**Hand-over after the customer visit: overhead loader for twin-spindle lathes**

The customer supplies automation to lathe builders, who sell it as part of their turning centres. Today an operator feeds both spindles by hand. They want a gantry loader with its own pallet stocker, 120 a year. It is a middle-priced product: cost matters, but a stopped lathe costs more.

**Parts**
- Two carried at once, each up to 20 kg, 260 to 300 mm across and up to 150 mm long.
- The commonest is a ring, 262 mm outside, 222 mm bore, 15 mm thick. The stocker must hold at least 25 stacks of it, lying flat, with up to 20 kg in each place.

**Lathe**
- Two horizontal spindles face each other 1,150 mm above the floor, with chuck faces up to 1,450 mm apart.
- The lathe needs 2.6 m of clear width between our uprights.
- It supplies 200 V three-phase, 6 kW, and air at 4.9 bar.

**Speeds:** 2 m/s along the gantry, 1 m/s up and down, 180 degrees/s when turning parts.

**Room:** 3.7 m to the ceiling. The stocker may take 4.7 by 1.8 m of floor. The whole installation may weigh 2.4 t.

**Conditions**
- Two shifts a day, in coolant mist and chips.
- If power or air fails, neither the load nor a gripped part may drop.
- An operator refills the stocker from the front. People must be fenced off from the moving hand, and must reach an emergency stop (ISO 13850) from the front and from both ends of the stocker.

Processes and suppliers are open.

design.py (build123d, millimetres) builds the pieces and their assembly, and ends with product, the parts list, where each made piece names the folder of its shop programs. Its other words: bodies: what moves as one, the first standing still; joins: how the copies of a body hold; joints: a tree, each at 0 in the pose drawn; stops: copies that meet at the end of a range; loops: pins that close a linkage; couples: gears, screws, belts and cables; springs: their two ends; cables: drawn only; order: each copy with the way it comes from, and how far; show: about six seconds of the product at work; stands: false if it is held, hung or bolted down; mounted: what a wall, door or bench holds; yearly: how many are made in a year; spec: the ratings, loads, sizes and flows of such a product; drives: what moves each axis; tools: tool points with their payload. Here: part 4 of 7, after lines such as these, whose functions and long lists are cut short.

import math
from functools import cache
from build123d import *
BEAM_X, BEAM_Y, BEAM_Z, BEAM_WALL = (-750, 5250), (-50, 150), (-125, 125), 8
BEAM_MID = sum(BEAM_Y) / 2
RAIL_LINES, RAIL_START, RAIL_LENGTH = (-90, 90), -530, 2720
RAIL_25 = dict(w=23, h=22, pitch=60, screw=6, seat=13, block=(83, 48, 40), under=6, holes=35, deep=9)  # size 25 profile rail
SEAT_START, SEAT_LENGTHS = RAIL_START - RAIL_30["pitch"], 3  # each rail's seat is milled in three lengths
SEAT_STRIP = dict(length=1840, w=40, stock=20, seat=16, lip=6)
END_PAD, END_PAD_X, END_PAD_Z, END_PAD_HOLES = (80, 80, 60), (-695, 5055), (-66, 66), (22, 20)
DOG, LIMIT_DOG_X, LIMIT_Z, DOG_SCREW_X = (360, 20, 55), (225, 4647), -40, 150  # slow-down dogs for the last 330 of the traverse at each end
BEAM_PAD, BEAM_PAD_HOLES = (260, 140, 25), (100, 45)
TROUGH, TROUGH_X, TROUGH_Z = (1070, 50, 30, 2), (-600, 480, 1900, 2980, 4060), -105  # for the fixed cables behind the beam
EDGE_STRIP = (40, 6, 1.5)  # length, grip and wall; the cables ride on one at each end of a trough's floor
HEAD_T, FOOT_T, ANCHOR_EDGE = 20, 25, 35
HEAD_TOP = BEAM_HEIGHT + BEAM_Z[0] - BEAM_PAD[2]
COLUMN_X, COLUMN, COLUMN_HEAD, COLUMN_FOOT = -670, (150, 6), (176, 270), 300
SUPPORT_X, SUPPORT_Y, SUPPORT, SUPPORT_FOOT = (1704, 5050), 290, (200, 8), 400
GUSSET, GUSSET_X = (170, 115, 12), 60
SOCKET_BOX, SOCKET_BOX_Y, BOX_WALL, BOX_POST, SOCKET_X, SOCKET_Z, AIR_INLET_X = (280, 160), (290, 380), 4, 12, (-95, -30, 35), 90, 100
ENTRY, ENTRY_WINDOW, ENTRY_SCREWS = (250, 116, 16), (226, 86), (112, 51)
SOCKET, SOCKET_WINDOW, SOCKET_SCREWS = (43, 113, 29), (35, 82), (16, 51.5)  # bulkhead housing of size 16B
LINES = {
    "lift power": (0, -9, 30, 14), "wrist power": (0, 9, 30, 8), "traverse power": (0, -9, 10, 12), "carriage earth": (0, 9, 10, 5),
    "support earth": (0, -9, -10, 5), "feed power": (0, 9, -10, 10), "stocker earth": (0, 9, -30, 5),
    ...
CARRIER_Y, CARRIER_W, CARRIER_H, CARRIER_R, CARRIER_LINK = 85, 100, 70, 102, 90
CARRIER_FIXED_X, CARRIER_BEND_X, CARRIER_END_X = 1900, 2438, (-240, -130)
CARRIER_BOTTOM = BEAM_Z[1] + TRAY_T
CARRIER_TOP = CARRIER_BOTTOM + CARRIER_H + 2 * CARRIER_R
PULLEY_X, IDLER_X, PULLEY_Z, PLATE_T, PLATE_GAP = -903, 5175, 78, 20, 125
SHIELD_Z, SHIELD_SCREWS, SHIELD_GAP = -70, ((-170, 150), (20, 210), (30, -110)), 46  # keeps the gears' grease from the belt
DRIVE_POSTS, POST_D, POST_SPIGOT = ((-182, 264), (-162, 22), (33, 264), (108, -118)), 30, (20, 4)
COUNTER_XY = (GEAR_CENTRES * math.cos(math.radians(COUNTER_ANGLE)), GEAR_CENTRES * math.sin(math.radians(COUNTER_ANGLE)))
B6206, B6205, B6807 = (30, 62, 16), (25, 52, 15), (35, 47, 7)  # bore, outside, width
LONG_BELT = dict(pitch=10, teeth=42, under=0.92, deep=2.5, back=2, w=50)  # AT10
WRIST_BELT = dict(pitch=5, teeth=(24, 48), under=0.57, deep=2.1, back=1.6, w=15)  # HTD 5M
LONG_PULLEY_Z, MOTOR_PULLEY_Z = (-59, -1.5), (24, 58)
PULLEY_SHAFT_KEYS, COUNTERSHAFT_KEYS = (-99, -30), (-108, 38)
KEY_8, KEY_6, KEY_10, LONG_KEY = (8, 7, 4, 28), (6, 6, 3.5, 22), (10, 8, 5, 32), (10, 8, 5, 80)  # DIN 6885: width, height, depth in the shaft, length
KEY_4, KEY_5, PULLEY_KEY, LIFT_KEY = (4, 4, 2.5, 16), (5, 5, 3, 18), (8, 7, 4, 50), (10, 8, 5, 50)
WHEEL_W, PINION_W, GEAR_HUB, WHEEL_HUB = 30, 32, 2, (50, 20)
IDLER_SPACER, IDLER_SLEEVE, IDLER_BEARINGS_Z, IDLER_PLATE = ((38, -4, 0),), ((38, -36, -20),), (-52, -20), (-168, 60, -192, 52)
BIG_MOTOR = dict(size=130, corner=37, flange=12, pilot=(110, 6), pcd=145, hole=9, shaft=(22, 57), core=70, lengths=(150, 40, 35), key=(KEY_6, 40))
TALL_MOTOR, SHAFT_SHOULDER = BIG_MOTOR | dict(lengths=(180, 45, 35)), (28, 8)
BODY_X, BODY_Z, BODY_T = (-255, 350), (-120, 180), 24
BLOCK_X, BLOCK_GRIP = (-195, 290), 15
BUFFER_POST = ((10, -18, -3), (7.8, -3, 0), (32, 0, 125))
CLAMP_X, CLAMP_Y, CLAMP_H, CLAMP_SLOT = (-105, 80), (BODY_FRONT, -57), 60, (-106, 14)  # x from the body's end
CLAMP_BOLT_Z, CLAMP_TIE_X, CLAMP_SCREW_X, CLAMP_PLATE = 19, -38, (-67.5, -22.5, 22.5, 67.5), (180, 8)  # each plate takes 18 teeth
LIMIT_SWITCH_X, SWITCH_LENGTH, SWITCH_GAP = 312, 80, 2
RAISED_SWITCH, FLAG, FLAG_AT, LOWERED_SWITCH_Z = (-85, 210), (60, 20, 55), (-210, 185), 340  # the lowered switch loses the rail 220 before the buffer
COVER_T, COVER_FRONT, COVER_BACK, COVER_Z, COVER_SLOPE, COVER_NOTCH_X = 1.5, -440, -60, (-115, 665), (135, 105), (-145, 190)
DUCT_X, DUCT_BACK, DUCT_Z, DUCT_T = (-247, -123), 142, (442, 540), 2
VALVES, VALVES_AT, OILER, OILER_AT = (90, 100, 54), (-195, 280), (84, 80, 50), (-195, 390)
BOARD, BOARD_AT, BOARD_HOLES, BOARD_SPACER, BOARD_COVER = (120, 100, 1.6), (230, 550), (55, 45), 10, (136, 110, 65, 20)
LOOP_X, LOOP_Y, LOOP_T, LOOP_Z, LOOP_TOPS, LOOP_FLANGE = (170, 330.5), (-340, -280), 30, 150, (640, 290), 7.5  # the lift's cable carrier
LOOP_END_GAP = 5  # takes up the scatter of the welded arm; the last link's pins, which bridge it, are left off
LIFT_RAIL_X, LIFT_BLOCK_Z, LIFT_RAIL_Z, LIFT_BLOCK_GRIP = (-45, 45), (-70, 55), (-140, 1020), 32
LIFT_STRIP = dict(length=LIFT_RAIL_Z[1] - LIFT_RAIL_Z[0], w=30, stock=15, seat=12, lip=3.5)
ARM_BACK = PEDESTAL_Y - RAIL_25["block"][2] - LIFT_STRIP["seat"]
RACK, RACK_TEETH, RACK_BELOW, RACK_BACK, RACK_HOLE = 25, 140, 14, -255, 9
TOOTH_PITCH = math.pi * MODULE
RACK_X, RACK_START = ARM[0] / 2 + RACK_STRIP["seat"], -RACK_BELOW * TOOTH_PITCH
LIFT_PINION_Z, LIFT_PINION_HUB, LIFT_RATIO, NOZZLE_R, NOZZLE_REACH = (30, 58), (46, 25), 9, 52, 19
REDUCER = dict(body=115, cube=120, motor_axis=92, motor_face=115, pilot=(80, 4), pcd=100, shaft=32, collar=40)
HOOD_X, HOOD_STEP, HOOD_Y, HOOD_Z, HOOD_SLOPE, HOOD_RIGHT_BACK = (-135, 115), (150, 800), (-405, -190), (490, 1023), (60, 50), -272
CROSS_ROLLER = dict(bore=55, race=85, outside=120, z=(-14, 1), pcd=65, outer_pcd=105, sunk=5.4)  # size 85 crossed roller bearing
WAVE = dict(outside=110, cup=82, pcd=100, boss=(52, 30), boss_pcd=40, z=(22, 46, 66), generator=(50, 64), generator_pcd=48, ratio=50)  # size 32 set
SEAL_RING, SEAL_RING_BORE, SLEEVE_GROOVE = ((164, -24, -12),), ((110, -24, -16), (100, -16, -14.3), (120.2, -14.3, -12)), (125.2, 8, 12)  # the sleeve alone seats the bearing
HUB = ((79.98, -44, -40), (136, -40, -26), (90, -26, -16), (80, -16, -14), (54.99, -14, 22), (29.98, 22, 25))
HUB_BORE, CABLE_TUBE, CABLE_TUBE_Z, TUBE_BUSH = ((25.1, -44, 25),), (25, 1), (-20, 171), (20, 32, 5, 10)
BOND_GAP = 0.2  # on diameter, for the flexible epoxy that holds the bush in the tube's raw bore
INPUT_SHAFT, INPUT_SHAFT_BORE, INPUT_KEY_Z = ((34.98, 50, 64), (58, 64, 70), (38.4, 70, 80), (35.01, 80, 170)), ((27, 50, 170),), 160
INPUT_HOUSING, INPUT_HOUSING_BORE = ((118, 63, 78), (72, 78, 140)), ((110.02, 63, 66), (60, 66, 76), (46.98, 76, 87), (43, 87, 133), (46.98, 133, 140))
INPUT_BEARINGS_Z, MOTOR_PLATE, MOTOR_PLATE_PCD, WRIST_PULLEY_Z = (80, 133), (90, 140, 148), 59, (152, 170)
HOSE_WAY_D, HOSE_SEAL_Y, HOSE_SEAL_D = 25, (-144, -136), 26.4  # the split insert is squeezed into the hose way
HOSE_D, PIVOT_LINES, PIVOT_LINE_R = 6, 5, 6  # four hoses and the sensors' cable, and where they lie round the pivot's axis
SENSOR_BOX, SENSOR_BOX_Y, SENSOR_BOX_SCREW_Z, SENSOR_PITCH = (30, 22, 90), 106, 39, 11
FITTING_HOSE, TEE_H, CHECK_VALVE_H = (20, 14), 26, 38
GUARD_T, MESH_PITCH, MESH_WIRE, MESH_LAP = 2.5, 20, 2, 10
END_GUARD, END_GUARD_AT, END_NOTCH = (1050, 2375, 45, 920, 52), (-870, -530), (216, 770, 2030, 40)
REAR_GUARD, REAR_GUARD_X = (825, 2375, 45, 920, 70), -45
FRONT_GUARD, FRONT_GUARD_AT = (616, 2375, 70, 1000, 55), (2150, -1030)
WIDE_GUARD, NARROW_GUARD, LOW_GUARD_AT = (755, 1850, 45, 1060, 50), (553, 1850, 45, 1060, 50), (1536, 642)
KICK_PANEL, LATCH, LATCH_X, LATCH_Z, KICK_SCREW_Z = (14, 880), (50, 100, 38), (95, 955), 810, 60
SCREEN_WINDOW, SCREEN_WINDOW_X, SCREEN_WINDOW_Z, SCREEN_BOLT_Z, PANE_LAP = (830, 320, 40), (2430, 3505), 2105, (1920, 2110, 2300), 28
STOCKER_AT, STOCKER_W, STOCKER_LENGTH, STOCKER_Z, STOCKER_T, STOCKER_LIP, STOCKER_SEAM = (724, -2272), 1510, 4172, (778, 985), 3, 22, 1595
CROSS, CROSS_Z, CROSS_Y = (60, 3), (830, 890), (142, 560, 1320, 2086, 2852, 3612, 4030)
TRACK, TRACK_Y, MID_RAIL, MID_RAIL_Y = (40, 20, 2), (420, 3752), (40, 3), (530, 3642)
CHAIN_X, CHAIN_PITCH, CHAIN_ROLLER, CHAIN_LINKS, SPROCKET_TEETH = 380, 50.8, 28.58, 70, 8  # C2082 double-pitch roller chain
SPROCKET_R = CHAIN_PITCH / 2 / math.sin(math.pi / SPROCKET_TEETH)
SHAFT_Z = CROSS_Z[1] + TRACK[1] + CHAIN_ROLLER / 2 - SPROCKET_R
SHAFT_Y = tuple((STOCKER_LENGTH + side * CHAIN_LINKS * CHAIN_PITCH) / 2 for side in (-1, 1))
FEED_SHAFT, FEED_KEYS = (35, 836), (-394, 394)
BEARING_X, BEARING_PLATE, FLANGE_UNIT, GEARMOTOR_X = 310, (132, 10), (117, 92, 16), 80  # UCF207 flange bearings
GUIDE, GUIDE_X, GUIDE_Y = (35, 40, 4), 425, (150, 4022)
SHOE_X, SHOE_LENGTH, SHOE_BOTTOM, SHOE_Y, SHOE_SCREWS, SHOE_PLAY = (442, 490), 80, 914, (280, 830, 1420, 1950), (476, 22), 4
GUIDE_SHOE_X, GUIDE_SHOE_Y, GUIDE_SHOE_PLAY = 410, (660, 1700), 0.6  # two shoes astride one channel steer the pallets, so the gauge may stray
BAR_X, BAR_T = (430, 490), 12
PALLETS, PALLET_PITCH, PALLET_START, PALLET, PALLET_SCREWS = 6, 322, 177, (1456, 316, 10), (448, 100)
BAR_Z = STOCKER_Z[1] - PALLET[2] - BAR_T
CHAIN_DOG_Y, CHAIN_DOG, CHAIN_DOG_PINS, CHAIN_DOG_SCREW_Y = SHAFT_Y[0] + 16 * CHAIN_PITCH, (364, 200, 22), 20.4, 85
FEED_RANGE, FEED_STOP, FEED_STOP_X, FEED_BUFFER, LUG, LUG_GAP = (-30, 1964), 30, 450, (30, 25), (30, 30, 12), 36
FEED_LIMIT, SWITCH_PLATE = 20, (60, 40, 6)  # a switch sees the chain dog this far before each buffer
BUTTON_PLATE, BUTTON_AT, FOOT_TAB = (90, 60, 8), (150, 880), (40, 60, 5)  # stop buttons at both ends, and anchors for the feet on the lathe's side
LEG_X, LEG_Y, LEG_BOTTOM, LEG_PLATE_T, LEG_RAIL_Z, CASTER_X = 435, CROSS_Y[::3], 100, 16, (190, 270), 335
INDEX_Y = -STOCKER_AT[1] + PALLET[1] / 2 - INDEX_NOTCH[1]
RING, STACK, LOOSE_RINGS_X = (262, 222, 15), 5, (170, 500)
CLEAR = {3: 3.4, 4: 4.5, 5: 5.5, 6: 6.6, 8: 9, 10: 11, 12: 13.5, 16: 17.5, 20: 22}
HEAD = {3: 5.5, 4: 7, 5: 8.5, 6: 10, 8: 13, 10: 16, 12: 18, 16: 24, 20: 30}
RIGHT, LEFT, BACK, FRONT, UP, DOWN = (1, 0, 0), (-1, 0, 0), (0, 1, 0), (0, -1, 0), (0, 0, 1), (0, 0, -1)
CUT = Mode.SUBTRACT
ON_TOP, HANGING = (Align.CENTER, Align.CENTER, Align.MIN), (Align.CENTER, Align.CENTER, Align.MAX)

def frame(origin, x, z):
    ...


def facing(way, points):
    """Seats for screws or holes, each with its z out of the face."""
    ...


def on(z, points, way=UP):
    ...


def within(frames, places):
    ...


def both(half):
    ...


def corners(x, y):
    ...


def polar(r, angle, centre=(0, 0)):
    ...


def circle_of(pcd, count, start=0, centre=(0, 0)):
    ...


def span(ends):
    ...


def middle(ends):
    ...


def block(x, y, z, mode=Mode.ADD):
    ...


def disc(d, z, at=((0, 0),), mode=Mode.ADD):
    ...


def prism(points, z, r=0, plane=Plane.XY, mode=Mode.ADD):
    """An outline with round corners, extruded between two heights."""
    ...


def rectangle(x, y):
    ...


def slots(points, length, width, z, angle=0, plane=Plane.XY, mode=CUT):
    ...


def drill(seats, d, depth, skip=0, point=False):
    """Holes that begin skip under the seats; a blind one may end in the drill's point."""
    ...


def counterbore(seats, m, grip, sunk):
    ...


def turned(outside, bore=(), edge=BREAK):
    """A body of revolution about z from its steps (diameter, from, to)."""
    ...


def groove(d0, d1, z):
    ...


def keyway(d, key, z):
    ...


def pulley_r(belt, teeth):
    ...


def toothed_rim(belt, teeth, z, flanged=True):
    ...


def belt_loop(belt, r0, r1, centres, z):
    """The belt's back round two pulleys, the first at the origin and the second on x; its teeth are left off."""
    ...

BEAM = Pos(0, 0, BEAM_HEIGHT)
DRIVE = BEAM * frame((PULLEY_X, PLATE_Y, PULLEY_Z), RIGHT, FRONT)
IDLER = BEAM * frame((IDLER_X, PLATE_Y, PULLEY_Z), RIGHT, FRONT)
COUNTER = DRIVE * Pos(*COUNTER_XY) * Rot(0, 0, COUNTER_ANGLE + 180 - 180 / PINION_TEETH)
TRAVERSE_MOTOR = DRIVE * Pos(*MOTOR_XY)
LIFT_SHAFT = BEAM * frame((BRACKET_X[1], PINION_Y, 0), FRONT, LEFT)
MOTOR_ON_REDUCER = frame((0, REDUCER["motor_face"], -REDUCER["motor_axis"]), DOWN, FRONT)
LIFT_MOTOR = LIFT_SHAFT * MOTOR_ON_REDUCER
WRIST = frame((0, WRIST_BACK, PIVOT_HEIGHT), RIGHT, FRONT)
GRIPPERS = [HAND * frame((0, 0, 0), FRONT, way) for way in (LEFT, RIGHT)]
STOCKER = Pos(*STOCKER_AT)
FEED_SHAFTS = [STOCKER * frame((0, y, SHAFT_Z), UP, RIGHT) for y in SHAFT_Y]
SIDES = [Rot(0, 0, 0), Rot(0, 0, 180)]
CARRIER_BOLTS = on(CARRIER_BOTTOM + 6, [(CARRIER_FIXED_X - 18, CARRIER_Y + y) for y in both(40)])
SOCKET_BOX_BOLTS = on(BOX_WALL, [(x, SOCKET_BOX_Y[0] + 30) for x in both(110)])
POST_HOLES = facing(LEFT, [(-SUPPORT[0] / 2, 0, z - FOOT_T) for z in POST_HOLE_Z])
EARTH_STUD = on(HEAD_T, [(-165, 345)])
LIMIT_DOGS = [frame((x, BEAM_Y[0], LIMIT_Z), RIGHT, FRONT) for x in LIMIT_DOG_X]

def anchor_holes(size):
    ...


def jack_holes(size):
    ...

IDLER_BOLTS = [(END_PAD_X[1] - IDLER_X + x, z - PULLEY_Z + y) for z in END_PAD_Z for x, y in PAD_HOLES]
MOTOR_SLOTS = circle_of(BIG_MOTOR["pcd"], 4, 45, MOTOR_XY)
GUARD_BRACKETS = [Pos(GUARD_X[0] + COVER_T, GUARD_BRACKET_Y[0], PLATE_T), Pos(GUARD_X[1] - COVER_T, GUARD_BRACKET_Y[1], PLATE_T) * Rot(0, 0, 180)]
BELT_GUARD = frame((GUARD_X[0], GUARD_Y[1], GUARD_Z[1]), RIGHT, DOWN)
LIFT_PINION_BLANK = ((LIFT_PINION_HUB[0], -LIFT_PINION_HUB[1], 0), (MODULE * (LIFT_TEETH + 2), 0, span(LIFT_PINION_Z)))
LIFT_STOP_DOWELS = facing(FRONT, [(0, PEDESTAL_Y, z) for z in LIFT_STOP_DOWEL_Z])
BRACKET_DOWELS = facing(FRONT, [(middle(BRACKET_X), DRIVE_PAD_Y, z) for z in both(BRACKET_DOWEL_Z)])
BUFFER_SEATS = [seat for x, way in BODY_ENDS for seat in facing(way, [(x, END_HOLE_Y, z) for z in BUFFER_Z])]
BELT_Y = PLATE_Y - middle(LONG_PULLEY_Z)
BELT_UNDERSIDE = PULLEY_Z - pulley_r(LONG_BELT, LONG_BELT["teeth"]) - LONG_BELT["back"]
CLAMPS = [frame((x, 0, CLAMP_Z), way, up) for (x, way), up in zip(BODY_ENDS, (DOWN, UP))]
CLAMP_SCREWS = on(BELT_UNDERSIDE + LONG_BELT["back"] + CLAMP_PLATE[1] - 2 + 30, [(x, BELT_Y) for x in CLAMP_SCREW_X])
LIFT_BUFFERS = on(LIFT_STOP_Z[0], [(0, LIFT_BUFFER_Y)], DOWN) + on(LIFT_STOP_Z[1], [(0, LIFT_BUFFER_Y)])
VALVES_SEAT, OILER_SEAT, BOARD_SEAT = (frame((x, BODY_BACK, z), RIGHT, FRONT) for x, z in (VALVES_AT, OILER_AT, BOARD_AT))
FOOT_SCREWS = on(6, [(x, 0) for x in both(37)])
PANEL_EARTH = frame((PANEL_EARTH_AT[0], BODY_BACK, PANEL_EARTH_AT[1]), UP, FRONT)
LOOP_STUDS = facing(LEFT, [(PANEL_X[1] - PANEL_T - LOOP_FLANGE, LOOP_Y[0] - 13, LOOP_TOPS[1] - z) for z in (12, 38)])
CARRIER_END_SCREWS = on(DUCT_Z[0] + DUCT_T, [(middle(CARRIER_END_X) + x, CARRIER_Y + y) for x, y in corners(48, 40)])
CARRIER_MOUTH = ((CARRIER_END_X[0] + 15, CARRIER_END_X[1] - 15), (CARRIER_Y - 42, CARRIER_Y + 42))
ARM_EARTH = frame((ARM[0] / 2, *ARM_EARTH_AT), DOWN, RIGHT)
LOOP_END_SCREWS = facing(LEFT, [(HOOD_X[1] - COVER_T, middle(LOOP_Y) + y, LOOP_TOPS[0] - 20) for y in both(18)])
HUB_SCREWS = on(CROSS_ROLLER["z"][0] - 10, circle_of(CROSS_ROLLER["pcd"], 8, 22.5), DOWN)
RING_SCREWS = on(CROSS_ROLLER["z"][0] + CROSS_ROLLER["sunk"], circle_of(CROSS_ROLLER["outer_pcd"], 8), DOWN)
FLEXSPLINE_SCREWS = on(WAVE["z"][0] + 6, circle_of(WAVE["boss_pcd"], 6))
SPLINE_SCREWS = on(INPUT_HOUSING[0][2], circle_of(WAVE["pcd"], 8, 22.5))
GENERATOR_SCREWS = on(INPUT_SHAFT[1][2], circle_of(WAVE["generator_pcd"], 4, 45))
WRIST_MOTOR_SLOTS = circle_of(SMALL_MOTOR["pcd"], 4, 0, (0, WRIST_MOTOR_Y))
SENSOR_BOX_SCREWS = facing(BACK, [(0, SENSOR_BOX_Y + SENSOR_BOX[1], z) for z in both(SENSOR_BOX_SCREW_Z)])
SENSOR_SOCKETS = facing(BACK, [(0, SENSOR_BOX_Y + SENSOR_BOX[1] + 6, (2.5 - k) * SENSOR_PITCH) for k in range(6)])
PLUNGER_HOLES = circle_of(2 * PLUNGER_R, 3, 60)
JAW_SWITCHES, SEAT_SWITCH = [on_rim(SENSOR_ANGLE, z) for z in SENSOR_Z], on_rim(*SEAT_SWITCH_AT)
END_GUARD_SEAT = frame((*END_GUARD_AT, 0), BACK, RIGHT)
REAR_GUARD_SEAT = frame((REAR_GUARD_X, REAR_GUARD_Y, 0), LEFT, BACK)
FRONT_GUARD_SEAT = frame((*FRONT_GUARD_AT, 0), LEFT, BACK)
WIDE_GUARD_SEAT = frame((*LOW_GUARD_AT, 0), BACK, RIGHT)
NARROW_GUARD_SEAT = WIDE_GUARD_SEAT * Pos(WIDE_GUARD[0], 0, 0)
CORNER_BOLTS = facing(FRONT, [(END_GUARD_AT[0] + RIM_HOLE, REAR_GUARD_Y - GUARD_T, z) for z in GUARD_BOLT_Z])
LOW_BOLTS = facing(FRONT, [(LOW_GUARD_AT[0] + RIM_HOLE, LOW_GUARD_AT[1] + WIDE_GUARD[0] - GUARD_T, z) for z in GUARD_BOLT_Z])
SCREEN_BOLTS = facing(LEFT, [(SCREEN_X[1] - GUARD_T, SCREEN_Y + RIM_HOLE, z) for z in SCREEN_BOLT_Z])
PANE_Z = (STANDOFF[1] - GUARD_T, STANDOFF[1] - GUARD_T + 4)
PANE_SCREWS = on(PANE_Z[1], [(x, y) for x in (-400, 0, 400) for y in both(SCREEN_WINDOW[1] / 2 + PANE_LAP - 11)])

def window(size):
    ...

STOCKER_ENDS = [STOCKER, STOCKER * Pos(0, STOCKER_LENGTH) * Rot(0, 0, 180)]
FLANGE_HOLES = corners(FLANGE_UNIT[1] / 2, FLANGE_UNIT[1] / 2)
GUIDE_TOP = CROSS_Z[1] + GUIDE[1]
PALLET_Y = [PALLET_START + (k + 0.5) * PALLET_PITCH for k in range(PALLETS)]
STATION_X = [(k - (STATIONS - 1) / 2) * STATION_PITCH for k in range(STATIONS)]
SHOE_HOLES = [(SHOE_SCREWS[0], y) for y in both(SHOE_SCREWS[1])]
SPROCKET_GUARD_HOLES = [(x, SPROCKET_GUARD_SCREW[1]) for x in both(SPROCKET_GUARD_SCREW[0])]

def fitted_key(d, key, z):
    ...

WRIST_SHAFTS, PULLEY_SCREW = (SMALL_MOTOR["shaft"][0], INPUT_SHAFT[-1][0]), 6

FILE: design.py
PULLEY_SCREWS = [facing(BACK, [(0, d / 2 + PULLEY_SCREW, middle(WRIST_PULLEY_Z))]) for d in WRIST_SHAFTS]


def make_wrist_pulley(k):
    bore, z = WRIST_SHAFTS[k] + 0.03, WRIST_PULLEY_Z
    with BuildPart() as pulley:
        toothed_rim(WRIST_BELT, WRIST_BELT["teeth"][k], z, flanged=not k)
        disc(bore + 6.5, (MOTOR_PLATE[1] + 1 if k else MOTOR_PLATE[2], z[1]))
        if k:
            disc(INPUT_SHAFT[2][0], (MOTOR_PLATE[1], z[1]))  # its nose bears on the inner ring
        disc(bore, (MOTOR_PLATE[1], z[1]), mode=CUT)
        keyway(bore, (KEY_5, KEY_4)[k], (MOTOR_PLATE[1], z[1]))
        drill(PULLEY_SCREWS[k], 4, PULLEY_SCREW + 21, -20)
    return pulley.part


def make_belt(belt, teeth, centres, z):
    with BuildPart() as piece:
        belt_loop(belt, *(pulley_r(belt, count) for count in teeth), centres, z)
    return piece.part


def make_clamp_plate():
    z = BELT_UNDERSIDE + LONG_BELT["back"]
    with BuildPart() as plate:
        block(both(CLAMP_PLATE[0] / 2), (BELT_Y - LONG_BELT["w"] / 2, BELT_Y + LONG_BELT["w"] / 2 - 2), (z, z + CLAMP_PLATE[1]))
        drill(CLAMP_SCREWS, 8.2, 2, 28)
    return plate.part


def make_buffer(size):
    with BuildPart() as buffer:
        disc(size[0], (0, size[1]))
        chamfer(buffer.edges().sort_by(Axis.Z)[-1], size[0] / 4)
        disc(8, (-12, 0))
    return buffer.part


REDUCER_FACE_HOLES = on(0, circle_of(REDUCER["pcd"], 4, 45))
REDUCER_MOTOR_HOLES = within([MOTOR_ON_REDUCER], on(0, circle_of(BIG_MOTOR["pcd"], 4, 45), DOWN))


def make_reducer_case():
    half, axis, face, size = REDUCER["cube"] / 2, REDUCER["motor_axis"], REDUCER["motor_face"], BIG_MOTOR["size"] / 2
    with BuildPart() as case:
        disc(REDUCER["body"], (-axis, 0))
        turned(((REDUCER["pilot"][0] - 0.02, -1, REDUCER["pilot"][1]),))
        block(both(half), (-half, face - 20), (-axis - half, -axis + half))
        block(both(size), (face - 22, face), (-axis - size, -axis + size))
        disc(REDUCER["collar"] + 0.06, (-10, REDUCER["pilot"][1]), mode=CUT)
        disc(60.2, (-axis - 30.1, -9.9), mode=CUT)
        outward = MOTOR_ON_REDUCER * Rot(180, 0, 0)
        drill([outward], BIG_MOTOR["pilot"][0], 7)
        drill([outward], 40.06, face - 20)
        drill([outward], 56, 10.2, 63.9)
        drill(REDUCER_FACE_HOLES, 8, 16)
        drill(REDUCER_MOTOR_HOLES, 8, 16)
    return case.part


def make_reducer_output():
    d, collar, end = REDUCER["shaft"], LIFT_PINION_Z[0] - LIFT_PINION_HUB[1], LIFT_PINION_Z[1] - 1
    with BuildPart() as shaft:
        disc(60, (-REDUCER["motor_axis"] - 30, -10))
        disc(REDUCER["collar"], (-10, collar))
        disc(d - 0.01, (collar, end))
        fitted_key(d, LIFT_KEY, middle((collar, end)))
        drill(on(end, [(0, 0)]), 8, 19)
    return shaft.part


def make_reducer_input():
    d, long = BIG_MOTOR["shaft"]
    with BuildPart() as hub:
        disc(40, (SHAFT_SHOULDER[1], REDUCER["motor_face"] - 30.2))
        disc(55, (64, 74))
        disc(d + 0.02, (0, long + 1), mode=CUT)
        keyway(d, KEY_6, (0, long + 1))
    return hub.part


def make_cross_roller(outer):
    c, z = CROSS_ROLLER, CROSS_ROLLER["z"]
    with BuildPart() as ring:
        turned(((c["outside"] - 0.01 if outer else c["race"], *z),), ((c["race"] + 0.04 if outer else c["bore"], *z),))
        with BuildSketch(Plane.XZ):
            with Locations((c["race"] / 2, middle(z))):
                RegularPolygon(4 + 0.04 * outer, 4)
        revolve(axis=Axis.Z, mode=CUT if outer else Mode.ADD)
        if outer:
            counterbore(RING_SCREWS, 5, span(z) - c["sunk"], c["sunk"])
        else:
            drill(HUB_SCREWS, 5, span(z), 10)
    return ring.part


def make_lip_seal():
    outside, *z = SEAL_RING_BORE[0]
    with BuildPart() as seal:
        turned(((outside, *z),), ((HUB[2][0], *z),))
        groove(HUB[2][0] + 4, outside - 4, (z[0] + 2, z[1]))
    return seal.part


def make_circular_spline():
    z = WAVE["z"][1:]
    with BuildPart() as ring:
        turned(((WAVE["outside"], *z),), ((WAVE["cup"] + 0.2, *z),))
        drill(SPLINE_SCREWS, CLEAR[5], INPUT_HOUSING[0][2] - z[0])
    return ring.part


def make_flexspline():
    (low, _, high), (boss, bore) = WAVE["z"], WAVE["boss"]
    with BuildPart() as cup:
        disc(WAVE["cup"], (low + 1, high - 1))
        disc(WAVE["cup"] - 2, (low + 2, high), mode=CUT)
        disc(boss, (low, low + 6))
        disc(bore, (low, high), mode=CUT)
        disc(bore + 1.2, (low, low + 0.6), mode=CUT)
        drill(FLEXSPLINE_SCREWS, CLEAR[6], 6)
    return cup.part


def make_wave_generator():
    with BuildPart() as generator:
        turned(((WAVE["cup"] - 2.2, *WAVE["generator"]),), ((B6807[0], *WAVE["generator"]),))
        drill(GENERATOR_SCREWS, 4, span(WAVE["generator"]), 6)
    return generator.part


def make_air_fitting(high):
    """Its hose enters at the side and its pilot hose on top; the check valve's poppet is left off."""
    reach, z = FITTING_HOSE
    with BuildPart() as fitting:
        disc(10, (-8, 0))
        prism(circle_of(16, 6), (0, 7))
        disc(15, (7, high - 6))
        disc(9, (high - 6, high))
        with Locations(Location((0, 0, z), (0, 90, 0))):
            Cylinder(5.5, reach, align=ON_TOP)
            Cylinder(2.2, reach, align=ON_TOP, mode=CUT)
        disc(5, (-8, z + 2.5), mode=CUT)
    return fitting.part


def make_sensor_box():
    w, deep, long = SENSOR_BOX
    with BuildPart() as box:
        block(both(w / 2), (SENSOR_BOX_Y, SENSOR_BOX_Y + deep), both(long / 2))
        disc(12, (-long / 2 - 14, -long / 2), [(0, SENSOR_BOX_Y + deep / 2)])  # plug
        with Locations(SENSOR_SOCKETS):
            Cylinder(4.5, 6, align=HANGING)
        drill(SENSOR_BOX_SCREWS, CLEAR[4], deep)
    return box.part


def make_grease_nipple():
    with BuildPart() as nipple:
        prism(circle_of(8, 6), (0, 3))
        turned(((6, -5, 0), (4, 0, 5), (6.5, 5, 9.5)))
    return nipple.part


def make_tube_bush():
    bore, rim, high, long = TUBE_BUSH
    with BuildPart() as bush:
        disc(CABLE_TUBE[0] - 2 * CABLE_TUBE[1] - BOND_GAP, (-long, 0))
        disc(rim, (0, high))
        disc(bore, (-long, high), mode=CUT)
        fillet(bush.edges().group_by(Axis.Z)[-1].sort_by(SortBy.RADIUS)[0], high - 0.5)
    return bush.part


def make_hose_seal():
    z = (0, span(HOSE_SEAL_Y))
    with BuildPart() as seal:
        disc(HOSE_SEAL_D, z)
        disc(HOSE_D, z, circle_of(2 * PIVOT_LINE_R, PIVOT_LINES, 90), CUT)
    return seal.part


def make_edge_strip():
    long, grip, wall = EDGE_STRIP
    with BuildPart() as strip:
        prism(rectangle((-wall, TROUGH[3] + wall), (-grip, wall)), both(long / 2), wall / 2, Plane.YZ)
        block(both(long / 2), (0, TROUGH[3]), (-grip, 0), CUT)
    return strip.part


def make_grommet(d, wall):
    with BuildPart() as grommet:
        turned(((d, -wall - 3, 0), (d + 6, 0, 3)), ((d - 8, -wall - 3, 3),), 1)
    return grommet.part


def make_oil_nozzle():
    spout = 12 + NOZZLE_R - LIFT_PINION_BLANK[1][0] / 2 - 2
    with BuildPart() as nozzle:
        disc(5, (-8, 0))
        disc(10, (0, NOZZLE_REACH + 5))
        port = Location((0, 12, NOZZLE_REACH), (90, 0, 0))
        with Locations(port):
            Cylinder(4, 12, align=ON_TOP)
            Cylinder(1.5, spout, align=ON_TOP)
            Cylinder(0.75, spout, align=ON_TOP, mode=CUT)
    return nozzle.part


def make_switch(m, length):
    """A barrel sensor; its face lies at z = 0 and its plug behind."""
    with BuildPart() as switch:
        disc(m, (0, length))
        disc(m - 2, (length, length + m))
    return switch.part


def make_footed_box(size):
    """A unit with a screw at each end of its foot."""
    w, h, deep = size
    block(both(w / 2), both(h / 2), (0, 6))
    drill(FOOT_SCREWS, CLEAR[5], 6)
    return both(h / 2), deep


def make_valve_manifold():
    with BuildPart() as manifold:
        y, deep = make_footed_box(VALVES)
        block(both(30), y, (6, 24))
        for x in both(15):
            block((x - 10, x + 10), (y[0] + 4, y[1] - 4), (24, deep))
    return manifold.part


def make_lubricator():
    with BuildPart() as oiler:
        y, deep = make_footed_box(OILER)
        with Locations(Location((0, 0, deep / 2 + 2), (90, 0, 0))):
            Cylinder(deep / 2 - 2, span(y))
    return oiler.part


def make_stop_button():
    with BuildPart() as button:
        y, deep = make_footed_box((90, 60, 40))
        block(both(30), y, (6, deep))
        disc(22, (deep, deep + 10))
        disc(40, (deep + 10, deep + 22))
    return button.part


def make_spacer(m, long):
    with BuildPart() as spacer:
        prism(circle_of(HEAD[m] * 1.1, 6), (0, long))
        disc(m, (-m - 2, 0))
        disc(m, (long - 2 * m - 1, long), mode=CUT)
    return spacer.part


SOCKETS = [frame((x, SOCKET_BOX_Y[1], SOCKET_Z), LEFT, BACK) for x in SOCKET_X]
SOCKET_SEATS = on(5, corners(*SOCKET_SCREWS))
AIR_INLET = facing(BACK, [(AIR_INLET_X, SOCKET_BOX_Y[1], SOCKET_Z)])
ENTRY_SEAT, ENTRY_SEATS = frame((0, SOCKET_BOX_Y[0], SOCKET_Z), RIGHT, FRONT), on(ENTRY[2], corners(*ENTRY_SCREWS))
BOX_LID_HOLES = [(x, middle(SOCKET_BOX_Y) + y) for x, y in corners((SOCKET_BOX[0] - BOX_POST) / 2 - 1, (span(SOCKET_BOX_Y) - BOX_POST) / 2 - 1)]
BOX_LID_SCREWS = on(SOCKET_BOX[1] + BOX_WALL, BOX_LID_HOLES)


def line_place(name):
    """Where a line passes the socket box's front: across, and up."""
    socket, dx, dz, _ = LINES[name]
    return (*SOCKET_X, AIR_INLET_X)[socket] + dx, SOCKET_Z + dz


def make_socket_box():
    (w, high), (front, back), t = SOCKET_BOX, SOCKET_BOX_Y, BOX_WALL
    with BuildPart() as box:
        prism(rectangle(both(w / 2), SOCKET_BOX_Y), (0, high), 6)
        block(both(w / 2 - t), (front + t, back - t), (t, high), CUT)
        disc(BOX_POST, (t, high), BOX_LID_HOLES)
        with Locations(SOCKETS):
            Box(*SOCKET_WINDOW, t, align=HANGING, mode=CUT)
        with Locations(ENTRY_SEAT):
            Box(*ENTRY_WINDOW, t, align=HANGING, mode=CUT)
        drill(within(SOCKETS, SOCKET_SEATS), 4, t, 5)
        drill(within([ENTRY_SEAT], ENTRY_SEATS), 4, t, ENTRY[2])
        drill(BOX_LID_SCREWS, 4, 14, t)
        drill(AIR_INLET, 12.5, t)
        drill(SOCKET_BOX_BOLTS, CLEAR[8], t)
    return box.part


def make_socket_box_lid():
    with BuildPart() as lid:
        prism(rectangle(both(SOCKET_BOX[0] / 2), SOCKET_BOX_Y), (SOCKET_BOX[1], SOCKET_BOX[1] + BOX_WALL), 6)
        drill(BOX_LID_SCREWS, CLEAR[4], BOX_WALL)
    return lid.part


def make_cable_entry():
    w, high, t = ENTRY
    with BuildPart() as entry:
        prism(rectangle(both(w / 2), both(high / 2)), (0, t), 6)
        for name, (*_, d) in LINES.items():
            x, z = line_place(name)
            disc(d + 0.2, (0, t), [(x, z - SOCKET_Z)], CUT)
        drill(ENTRY_SEATS, CLEAR[4], t)
    return entry.part


def make_socket():
    w, h, deep = SOCKET
    with BuildPart() as socket:
        block(both(w / 2), both(h / 2), (0, 5))
        block(both(w / 2), both(SOCKET_WINDOW[1] / 2 + 3), (5, deep))
        block(both(w / 2 - 4), both(SOCKET_WINDOW[1] / 2 - 1), (12, deep), CUT)
        block(both(SOCKET_WINDOW[0] / 2 - 1), both(SOCKET_WINDOW[1] / 2 - 1), (-12, 0))
        drill(SOCKET_SEATS, CLEAR[4], 5)
    return socket.part


def make_air_inlet():
    with BuildPart() as inlet:
        disc(12, (-18, 0))
        prism(circle_of(19.6, 6), (0, 16))
        disc(7, (-18, 16), mode=CUT)
    return inlet.part

def carrier_run(plane, line, r, thick, across, wall):
    """An enclosed cable carrier along a line with one half turn."""
    for t, z, mode in ((thick, across, Mode.ADD), (thick - 2 * wall, (across[0] + wall, across[1] - wall), CUT)):
        (a, b, apex, c, d), out = [Vector(*p) for p in line], (Vector(*line[1]) - Vector(*line[3])).normalized()
        ahead = (apex - (b + c) / 2).normalized()
        with BuildSketch(plane.offset(z[0]), mode=Mode.PRIVATE) as band:
            with BuildLine():
                for side in both(t / 2):
                    Line(a + out * side, b + out * side)
                    ThreePointArc(b + out * side, apex + ahead * side, c - out * side)
                    Line(c - out * side, d - out * side)
                for end in (a, d):
                    Line(end - out * t / 2, end + out * t / 2)
            make_face()
        extrude(band.sketch, span(z), dir=plane.z_dir, mode=mode)


def make_cable_carrier():
    low, high = CARRIER_BOTTOM + CARRIER_H / 2, CARRIER_TOP - CARRIER_H / 2
    y = tuple(CARRIER_Y + v for v in both(CARRIER_W / 2))
    line = [(CARRIER_FIXED_X, low), (CARRIER_BEND_X, low), (CARRIER_BEND_X + CARRIER_R, low + CARRIER_R), (CARRIER_BEND_X, high), (CARRIER_END_X[0], high)]
    seams = [(x, high) for x in range(CARRIER_BEND_X, CARRIER_END_X[1], -CARRIER_LINK)] + [(x, low) for x in range(CARRIER_BEND_X, CARRIER_FIXED_X, -CARRIER_LINK)]
    with BuildPart() as carrier:
        carrier_run(Plane.XZ, line, CARRIER_R, CARRIER_H, (-y[1], -y[0]), 7)
        block(*CARRIER_MOUTH, (high, CARRIER_TOP), CUT)
        with Locations([(x, side, z) for x, z in seams for side in y]):
            Box(4, 4, CARRIER_H, mode=CUT)
        block((CARRIER_FIXED_X - 32, CARRIER_FIXED_X), y, (CARRIER_BOTTOM, CARRIER_BOTTOM + 6))
        drill(CARRIER_BOLTS, CLEAR[6], 6)
    return carrier.part


def make_carrier_end():
    z = (CARRIER_TOP + 0.5, DUCT_Z[0])
    with BuildPart() as end:
        block(CARRIER_END_X, tuple(CARRIER_Y + v for v in both(CARRIER_W / 2)), z)
        block(*CARRIER_MOUTH, z, CUT)
        drill(CARRIER_END_SCREWS, 5, 14, DUCT_T)
    return end.part


def make_lift_carrier():
    (x0, x1), r = LOOP_X, span(LOOP_X) / 2
    with BuildPart() as carrier:
        carrier_run(Plane.XZ, [(x0, LOOP_TOPS[0]), (x0, LOOP_Z), (x0 + r, LOOP_Z - r), (x1, LOOP_Z), (x1, LOOP_TOPS[1])], r, LOOP_T, (-LOOP_Y[1], -LOOP_Y[0]), 3)
        block((x1 + LOOP_T / 2 - LOOP_FLANGE, x1 + LOOP_T / 2), (LOOP_Y[0] - 25, LOOP_Y[0]), (LOOP_TOPS[1] - 50, LOOP_TOPS[1]))
        drill(LOOP_STUDS, CLEAR[5], LOOP_FLANGE)
    return carrier.part


def make_lift_carrier_end():
    with BuildPart() as end:
        block((HOOD_X[1], LOOP_X[0] - LOOP_T / 2 - LOOP_END_GAP), LOOP_Y, (LOOP_TOPS[0] - 40, LOOP_TOPS[0]))
        drill(LOOP_END_SCREWS, 5, 14, COVER_T)
    return end.part


def make_mesh(x, y, pitch=(MESH_PITCH, MESH_PITCH), notch=None):
    """Welded wire mesh that laps a window; square wires."""
    (x0, x1), (y0, y1), d = (x[0] - MESH_LAP, x[1] + MESH_LAP), (y[0] - MESH_LAP, y[1] + MESH_LAP), MESH_WIRE
    left, right, low = notch or (x1, x1, y1)
    spread = lambda a, b, step: [a + (b - a - d) * k / round((b - a) / step) for k in range(round((b - a) / step) + 1)]
    wire = lambda u, v, z: Solid.make_box(span(u), span(v), d, Plane((u[0], v[0], z)))
    upright = [wire((u, u + d), (y0, low if left - d < u < right else y1), 0) for u in spread(x0, x1, pitch[0])]
    level = [wire(u, (v, v + d), d) for v in spread(y0, y1, pitch[1]) for u in ([(x0, x1)] if v + d <= low + 0.01 else [(x0, left), (right, x1)])]
    return Compound(upright + level)


def make_end_mesh():
    left, right, low, edge = END_NOTCH
    return make_mesh(*window(END_GUARD), notch=(left - edge + MESH_LAP, right + edge - MESH_LAP, low - edge + MESH_LAP))


def make_pane():
    with BuildPart() as pane:
        prism(rectangle(*(both(v / 2 + PANE_LAP) for v in SCREEN_WINDOW[:2])), PANE_Z, 10)
        drill(PANE_SCREWS, 5, span(PANE_Z))
    return pane.part


def make_panel_pull():
    with BuildPart() as pull:
        prism(rectangle(both(LATCH[0] / 2), both(LATCH[1] / 2)), (0, 3), 4)
        block(both(LATCH[0] / 2 - 5), both(28), (3, 12))
        block(both(LATCH[0] / 2 - 8), (-28, 22), (3, 9), CUT)
        drill(on(3, [(0, y) for y in both(LATCH[2])]), CLEAR[4], 3)
    return pull.part


def make_knob():
    with BuildPart() as knob:
        turned(((36, 0, 8), (14, 8, 22), (28, 22, 34)), edge=2)
    return knob.part


def make_signal_tower():
    with BuildPart() as tower:
        turned(((12, -16, 0), (32, 0, 8), (18, 8, 40), (56, 40, 90), (54, 90, 125), (56, 125, 128), (54, 128, 163), (56, 163, 166), (54, 166, 200)))
    return tower.part


def chain_pins():
    """The pins' middles in the frame of the near shaft: x up, and the far shaft toward -y."""
    step, long = 360 / SPROCKET_TEETH, CHAIN_LINKS * CHAIN_PITCH
    near = [polar(SPROCKET_R, k * step) for k in range(SPROCKET_TEETH // 2)]
    low = [(-SPROCKET_R, -k * CHAIN_PITCH) for k in range(CHAIN_LINKS)]
    return near + low + [(-x, -long - y) for x, y in near + low]


def make_chain():
    long, turn = CHAIN_LINKS * CHAIN_PITCH, [k * 360 / SPROCKET_TEETH for k in range(SPROCKET_TEETH // 2 + 1)]
    loop = lambda r: [polar(r, a) for a in turn] + [polar(r, a + 180, (0, -long)) for a in turn]
    with BuildPart() as chain:
        for z in ((-11.5, -8.5), (8.5, 11.5)):  # the links' plates as two bands
            prism(loop(SPROCKET_R + 10), z)
            prism(loop(SPROCKET_R - 10), z, mode=CUT)
        disc(CHAIN_ROLLER, both(8.5), chain_pins())
    return chain.part


SPROCKET_SET_SCREW = facing(BACK, [(0, 30, 24)])


def make_sprocket():
    d = FEED_SHAFT[0]
    with BuildPart() as sprocket:
        disc(2 * SPROCKET_R + 14, both(7))
        disc(CHAIN_ROLLER + 0.05, both(7), circle_of(2 * SPROCKET_R, SPROCKET_TEETH), CUT)
        for k in range(SPROCKET_TEETH):
            prism(rectangle((SPROCKET_R, SPROCKET_R + 20), both(CHAIN_ROLLER / 2 + 0.5)), both(7), plane=Plane.XY.rotated((0, 0, k * 360 / SPROCKET_TEETH)), mode=CUT)
        disc(60, (7, 35))
        disc(d + 0.03, (-7, 35), mode=CUT)
        keyway(d, KEY_10, (-7, 35))
        drill(SPROCKET_SET_SCREW, 8, 20)
    return sprocket.part


def make_flange_housing():
    size, _, t = FLANGE_UNIT
    with BuildPart() as housing:
        prism(rectangle(both(size / 2), both(size / 2)), (0, t), 12)
        disc(88, (t, 34))
        disc(47.06, (0, 34), mode=CUT)
        disc(60.1, (11.9, 26.1), mode=CUT)
        disc(14, (0, t), FLANGE_HOLES, CUT)
    return housing.part


INSERT_SET_SCREW = facing(RIGHT, [(23.5, 0, 39)])


def make_flange_insert():
    with BuildPart() as ring:
        disc(47, (2, 44))
        disc(60, (12, 26))
        disc(FEED_SHAFT[0] + 0.02, (2, 44), mode=CUT)
        drill(INSERT_SET_SCREW, 8, 10)
    return ring.part


GEARMOTOR_HOLES = on(GEARMOTOR_X, FLANGE_HOLES)


def make_gearmotor():
    half = GEARMOTOR_X
    with BuildPart() as motor:
        prism(rectangle((-100, 70), (-125, 70)), both(half), 20)
        with Locations(frame((-100, -70, 0), BACK, LEFT)):
            Cylinder(75, 220, align=ON_TOP)
            Cylinder(68, 300, align=ON_TOP)  # brake
            Cylinder(30, 345, align=ON_TOP)  # encoder
        block((-260, -140), (-10, 55), both(50))  # terminal box
        disc(55.06, both(half), mode=CUT)
        disc(110.2, both(15.1), mode=CUT)
        drill(GEARMOTOR_HOLES, 12, 20)
    return motor.part


def make_gearmotor_sleeve():
    z = both(GEARMOTOR_X - 0.5)
    with BuildPart() as sleeve:
        disc(55, z)
        disc(110, both(15))
        disc(FEED_SHAFT[0] + 0.02, z, mode=CUT)
        keyway(FEED_SHAFT[0], KEY_10, z)
    return sleeve.part


def make_levelling_foot(tab=False):
    wide, reach, t = FOOT_TAB
    with BuildPart() as foot:
        Cone(40, 16, 18, align=ON_TOP)
        prism(circle_of(24, 6), (18, 30))
        disc(16, (30, LEG_BOTTOM + 50))
        if tab:
            slots([(0, reach / 2)], reach + wide, wide, (0, t), 90, mode=Mode.ADD)
            disc(CLEAR[10], (0, t), [(0, reach)], CUT)
    return foot.part


def make_caster():
    """It hangs clear of the floor while the stocker stands on its feet."""
    with BuildPart() as caster:
        disc(12, (0, span(LEG_RAIL_Z) + 16))
        disc(58, (-22, 0))
        prism([(-26, -22), (26, -22), (50, -120), (20, -120)], both(26), plane=Plane.YZ)
        block(both(22), (-40, 60), (-130, -28), CUT)
        with Locations(Location((0, 35, -108), (0, 90, 0))):
            Cylinder(62.5, 36)
            Cylinder(8, 60)
    return caster.part


def make_ring_blank():
    outside, bore, t = RING
    with BuildPart() as ring:
        turned(((outside, 0, t),), ((bore, 0, t),), 2.5)
    return ring.part


# ---------------------------------------------------------------- places


def off(seats, z):
    return [seat * Pos(0, 0, z) for seat in seats]


def behind(seats, grip):
    """Seats for the nuts of those bolts."""
    return [seat * Pos(0, 0, -grip) * Rot(180, 0, 0) for seat in seats]


def keys_in(shaft, d, key, heights):
    return [shaft * Pos(d / 2 - key[2], 0, z) for z in heights]


def on_beam(places):
    return within([BEAM], places)


def on_beam_face(points):
    return [BEAM * frame((x, BEAM_Y[0], z), RIGHT, FRONT) for x, z in points]


COLUMN_AT = Pos(COLUMN_X, BEAM_MID)
SUPPORTS = [Pos(x, SUPPORT_Y) for x in SUPPORT_X]
PADS = [Pos(COLUMN_X, BEAM_MID, HEAD_TOP) * Rot(0, 0, 90)] + [Pos(x, BEAM_MID, HEAD_TOP) for x in SUPPORT_X]
SOCKET_SHELF = Pos(SUPPORT_X[0], 0, HEAD_TOP)
RAILS = off(on_beam_face([(RAIL_START + k * RAIL_LENGTH, z) for k in (0, 1) for z in RAIL_LINES]), SEAT_STRIP["seat"])
END_PADS = on_beam_face([(x, z) for x in END_PAD_X for z in END_PAD_Z])
REAR_PLATE = DRIVE * Pos(0, 0, -PLATE_GAP)
WASHERS = off([COUNTER, TRAVERSE_MOTOR], MOTOR_PULLEY_Z[1]) + off([LIFT_SHAFT], LIFT_PINION_Z[1])
BEARINGS_6206 = [DRIVE, REAR_PLATE * Pos(0, 0, -B6206[2])] + [IDLER * Pos(0, 0, z) for z in IDLER_BEARINGS_Z]
BEARINGS_6205 = [COUNTER, COUNTER * Pos(0, 0, -PLATE_GAP - B6205[2])]
BEARINGS_6807 = [WRIST * Pos(0, 0, z) for z in INPUT_BEARINGS_Z]
CLAMP_PLATES = [BEAM * Pos(x + side * middle(CLAMP_X)) for x, side in zip(BODY_X, (-1, 1))]
LIFT_STRIPS = [BEAM * frame((x, ARM_BACK, LIFT_RAIL_Z[0]), UP, BACK) for x in LIFT_RAIL_X]
RACK_AT = BEAM * frame((RACK_X, RACK_BACK, RACK_START + RACK_TEETH * TOOTH_PITCH), DOWN, BACK)
BOARD_POSTS = within([BEAM * BOARD_SEAT], on(0, corners(*BOARD_HOLES)))
INDEX_SEAT = STOCKER * Pos(0, INDEX_Y, CROSS_Z[1] + MID_RAIL[0])
FEED_SWITCH_X = -(CHAIN_X + TRACK[0] / 2 + GUIDE_X) / 2
FEED_SWITCH_Y = [CHAIN_DOG_Y + end + side * (CHAIN_DOG[1] / 2 - FEED_LIMIT) for end, side in zip(FEED_RANGE, (-1, 1))]
SWITCH_PLATES = [STOCKER * Pos(FEED_SWITCH_X, y, CROSS_Z[1]) for y in FEED_SWITCH_Y]
SWITCHES = [  # traverse slow-down, arm raised, arm low, pallet index, and the feed's two ends
    BEAM * frame((LIMIT_SWITCH_X, BEAM_Y[0] - DOG[2] - SWITCH_GAP, LIMIT_Z), RIGHT, FRONT),
    BEAM * frame((RAISED_SWITCH[0], FLAG_AT[0] + FLAG[0] / 2 + SWITCH_GAP, RAISED_SWITCH[1]), RIGHT, BACK),
    BEAM * frame((LIFT_RAIL_X[1], ARM_BACK + LIFT_STRIP["seat"] + RAIL_25["h"] + SWITCH_GAP, LOWERED_SWITCH_Z), RIGHT, BACK),
    STOCKER * frame((0, INDEX_Y, STOCKER_Z[1] - PALLET[2] - 2 * SWITCH_GAP), RIGHT, DOWN),
    *(STOCKER * frame((FEED_SWITCH_X, y, BAR_Z - CHAIN_DOG[2] - 2 * SWITCH_GAP), RIGHT, DOWN) for y in FEED_SWITCH_Y),
]
FEET = [(COLUMN_AT, COLUMN_FOOT)] + [(support, SUPPORT_FOOT) for support in SUPPORTS]
JACKS = [seat for foot, size in FEET for seat in within([foot], on(0, jack_holes(size)))]
BEAM_BOLTS = within(PADS, on(-HEAD_T, corners(*BEAM_PAD_HOLES), DOWN))
POSTS = off(SUPPORTS, FOOT_T)
MOTOR_SLOT_SEATS = within([DRIVE], on(PLATE_T, MOTOR_SLOTS)), within([WRIST], on(MOTOR_PLATE[2], WRIST_MOTOR_SLOTS))
HAND_SWITCHES = within(GRIPPERS, JAW_SWITCHES) + within(GRIPPERS, [SEAT_SWITCH])
PLUNGERS = within(GRIPPERS, on(0, PLUNGER_HOLES))
GUARDS = {"End": (END_GUARD_SEAT, END_GUARD), "Rear": (REAR_GUARD_SEAT, REAR_GUARD), "Front": (FRONT_GUARD_SEAT, FRONT_GUARD),
          "Wide": (WIDE_GUARD_SEAT, WIDE_GUARD), "Narrow": (NARROW_GUARD_SEAT, NARROW_GUARD)}
GUARD_BOLTS = CORNER_BOLTS + LOW_BOLTS + SCREEN_BOLTS
SHAFT_ENDS = within(FEED_SHAFTS, [Rot(0, 0, 0), Rot(180, 0, 0)])
FLANGE_UNITS = off(SHAFT_ENDS, BEARING_X + BEARING_PLATE[1] / 2)
FLANGE_BOLTS = within(FLANGE_UNITS, on(-BEARING_PLATE[1], FLANGE_HOLES, DOWN))
SPROCKETS = off(SHAFT_ENDS, CHAIN_X)
LUGS = within(STOCKER_ENDS[1:], [frame((x, SHAFT_Y[0] + FLANGE_UNIT[0] / 2 + LUG_GAP, SHAFT_Z), RIGHT, BACK) for x in both(BEARING_X + (BEARING_PLATE[1] + LUG[0]) / 2)])
LEGS = [STOCKER * Pos(x, y) for y in LEG_Y for x in both(LEG_X)]
CASTERS = [STOCKER * Pos(x, y, LEG_RAIL_Z[0]) for y in LEG_Y[::2] for x in both(CASTER_X)]
SHOES = [STOCKER * Pos(0, y) * side for side in SIDES for y in SHOE_Y]
GUIDE_SHOES = [STOCKER * Pos(0, y) for y in GUIDE_SHOE_Y]
FEED_STOPS = [STOCKER * frame((x, y + end + side * (SHOE_LENGTH / 2 + FEED_BUFFER[1]), GUIDE_TOP + FEED_STOP / 2), RIGHT, (0, -side, 0))
              for y, end, side in zip((SHOE_Y[0], SHOE_Y[-1]), FEED_RANGE, (-1, 1)) for x in both(FEED_STOP_X)]
BUTTON_PLATES = [STOCKER * frame((STOCKER_W / 2 + BUTTON_PLATE[2], *BUTTON_AT), BACK, RIGHT),
                 STOCKER * frame((BUTTON_AT[0], STOCKER_LENGTH + STOCKER_T + BUTTON_PLATE[2], BUTTON_AT[1]), LEFT, BACK)]
CHAIN_DOGS = [STOCKER * Pos(0, CHAIN_DOG_Y) * side for side in SIDES]
PALLETS_AT = [STOCKER * Pos(0, y, BAR_Z + BAR_T) for y in PALLET_Y]
FEED_PLATE = STOCKER * frame((GEARMOTOR_X + BEARING_PLATE[1] / 2, SHAFT_Y[0], SHAFT_Z), BACK, RIGHT)
SPROCKET_GUARDS = [STOCKER * Pos(0, y, SHAFT_Z) * side for y in SHAFT_Y for side in SIDES]
EARTH_POINTS = [SOCKET_SHELF * Pos(0, 0, -HEAD_T) * EARTH_STUD[0] * Rot(0, 0, -90), FEED_PLATE * frame((*SPROCKET_GUARD_HOLES[1], BEARING_PLATE[1] / 2), FRONT, UP), BEAM * PANEL_EARTH, BEAM * ARM_EARTH]
SLOT_SEATS = within([IDLER], on(PLATE_T, IDLER_BOLTS)), FLANGE_BOLTS, off(within(FEED_SHAFTS[:1], GEARMOTOR_HOLES), BEARING_PLATE[1])
SHOE_SEATS = within(SHOES + GUIDE_SHOES, on(SHOE_BOTTOM, SHOE_HOLES, DOWN))
RING_PLACES = [(x, k) for k in range(STACK) for x in STATION_X[2:]] + [(x, STACK) for x in LOOSE_RINGS_X]

AT = {
    # supports and beam
    "Column foot": [COLUMN_AT],
    "Column": off([COLUMN_AT], FOOT_T),
    "Column head": off([COLUMN_AT], HEAD_TOP - HEAD_T),
    "Support foot": SUPPORTS,
    "Support post": POSTS,
    "Post cover": POSTS,
    "Post grommet": within(POSTS, POST_HOLES[:1]),
    "Support head": [Pos(x, 0, HEAD_TOP - HEAD_T) for x in SUPPORT_X],
    "Gusset": within(SUPPORTS, [frame((x, -SUPPORT[0] / 2, HEAD_TOP - HEAD_T), FRONT, RIGHT) for x in both(GUSSET_X)]),
    "Floor anchor": [seat for foot, size in FEET for seat in within([foot], on(FOOT_T, anchor_holes(size)))],
    "Socket box": [SOCKET_SHELF],
    "Socket box lid": [SOCKET_SHELF],
    "Cable entry": [SOCKET_SHELF * ENTRY_SEAT],
    "Socket": within([SOCKET_SHELF], SOCKETS),
    "Air inlet": within([SOCKET_SHELF], AIR_INLET),
    "Earth lug": EARTH_POINTS,
    "Earth lock washer": off(EARTH_POINTS, 1),
    "Beam": [BEAM],
    "Seat strip": on_beam_face([(SEAT_START + k * SEAT_STRIP["length"], z) for k in range(SEAT_LENGTHS) for z in RAIL_LINES]),
    "End pad": END_PADS,
    "Stop plate": off(END_PADS[:1], END_PAD[2]),
    "Switch dog": on_beam(LIMIT_DOGS),
    "Beam pad": PADS,
    "Beam cap": [BEAM * frame((BEAM_X[0], BEAM_MID, 0), BACK, LEFT)],
    "Beam end plate": [BEAM],
    "Cable tray": [BEAM],
    "Cable trough": [BEAM * Pos(x, BEAM_Y[1], TROUGH_Z) for x in TROUGH_X],
    "Edge strip": [BEAM * frame((x + end, BEAM_Y[1] + TROUGH[1] / 2, TROUGH_Z), *ways) for x in TROUGH_X for end, ways in ((0, (FRONT, LEFT)), (TROUGH[0], (BACK, RIGHT)))],
    "Traverse rail": RAILS,
    "Traverse block": off(on_beam_face([(x, z) for x in BLOCK_X for z in RAIL_LINES]), SEAT_STRIP["seat"]),
    "Cable carrier": [BEAM],
    # end drive and idler
    "Drive plate": [DRIVE],
    "Rear plate": [REAR_PLATE],
    "Drive post": within([DRIVE], on(0, DRIVE_POSTS)),
    "Pulley shaft": [DRIVE],
    "Countershaft": [COUNTER],
    "Gear wheel": off([REAR_PLATE], GEAR_HUB),
    "Drive pinion": off([COUNTER], GEAR_HUB - PLATE_GAP),
    "Pulley key": keys_in(DRIVE, B6206[0], PULLEY_KEY, PULLEY_SHAFT_KEYS),
    "Shaft key": keys_in(COUNTER, B6205[0], KEY_8, COUNTERSHAFT_KEYS),
    "Shield spacer": within([DRIVE], on(0, SHIELD_SCREWS, DOWN)),
    "Gear shield": [DRIVE],
    "Bearing 6206 outer ring": BEARINGS_6206,
    "Bearing 6206 inner ring": BEARINGS_6206,
    "Bearing 6205 outer ring": BEARINGS_6205,
    "Bearing 6205 inner ring": BEARINGS_6205,
    "Drive pulley": [DRIVE],
    "Counter pulley": [COUNTER],
    "Motor pulley": [TRAVERSE_MOTOR],
    "Motor belt": [DRIVE * Pos(*COUNTER_XY)],
    "End washer": WASHERS,
    "Servo stator": [TRAVERSE_MOTOR],
    "Servo rotor": [TRAVERSE_MOTOR],
    "Servo brake": [TRAVERSE_MOTOR],
    "Servo encoder": [TRAVERSE_MOTOR],
    "Gear band": [DRIVE],
    "Guard bracket": within([DRIVE], GUARD_BRACKETS),
    "Belt guard": [DRIVE * BELT_GUARD],
    "Idler plate": [IDLER],
    "Idler axle": [IDLER],
    "Idler spacer": [IDLER],
    "Idler sleeve": [IDLER],
    "Idler pulley": [IDLER],
    "Traverse belt": [DRIVE],
    # carriage
    "Carriage body": [BEAM],
    "Belt clamp": on_beam(CLAMPS),
    "Clamp plate": CLAMP_PLATES,
    "Buffer post": on_beam(BUFFER_SEATS),
    "Traverse buffer": off(on_beam(BUFFER_SEATS), BUFFER_POST[-1][2]),
    "Lift block": [BEAM * frame((x, ARM_BACK + LIFT_STRIP["seat"], z), UP, BACK) for x in LIFT_RAIL_X for z in LIFT_BLOCK_Z],
    "Lift stop": [BEAM],
    "Stop dowel": off(on_beam(LIFT_STOP_DOWELS), -20),
    "Lift buffer": on_beam(LIFT_BUFFERS),
    "Reducer bracket": [LIFT_SHAFT],
    "Bracket dowel": off(on_beam(BRACKET_DOWELS), -20),
    "Reducer case": [LIFT_SHAFT],
    "Reducer output": [LIFT_SHAFT],
    "Reducer input": [LIFT_MOTOR],
    "Lift pinion": off([LIFT_SHAFT], LIFT_PINION_Z[0]),
    "Lift stator": [LIFT_MOTOR],
    "Lift rotor": [LIFT_MOTOR],
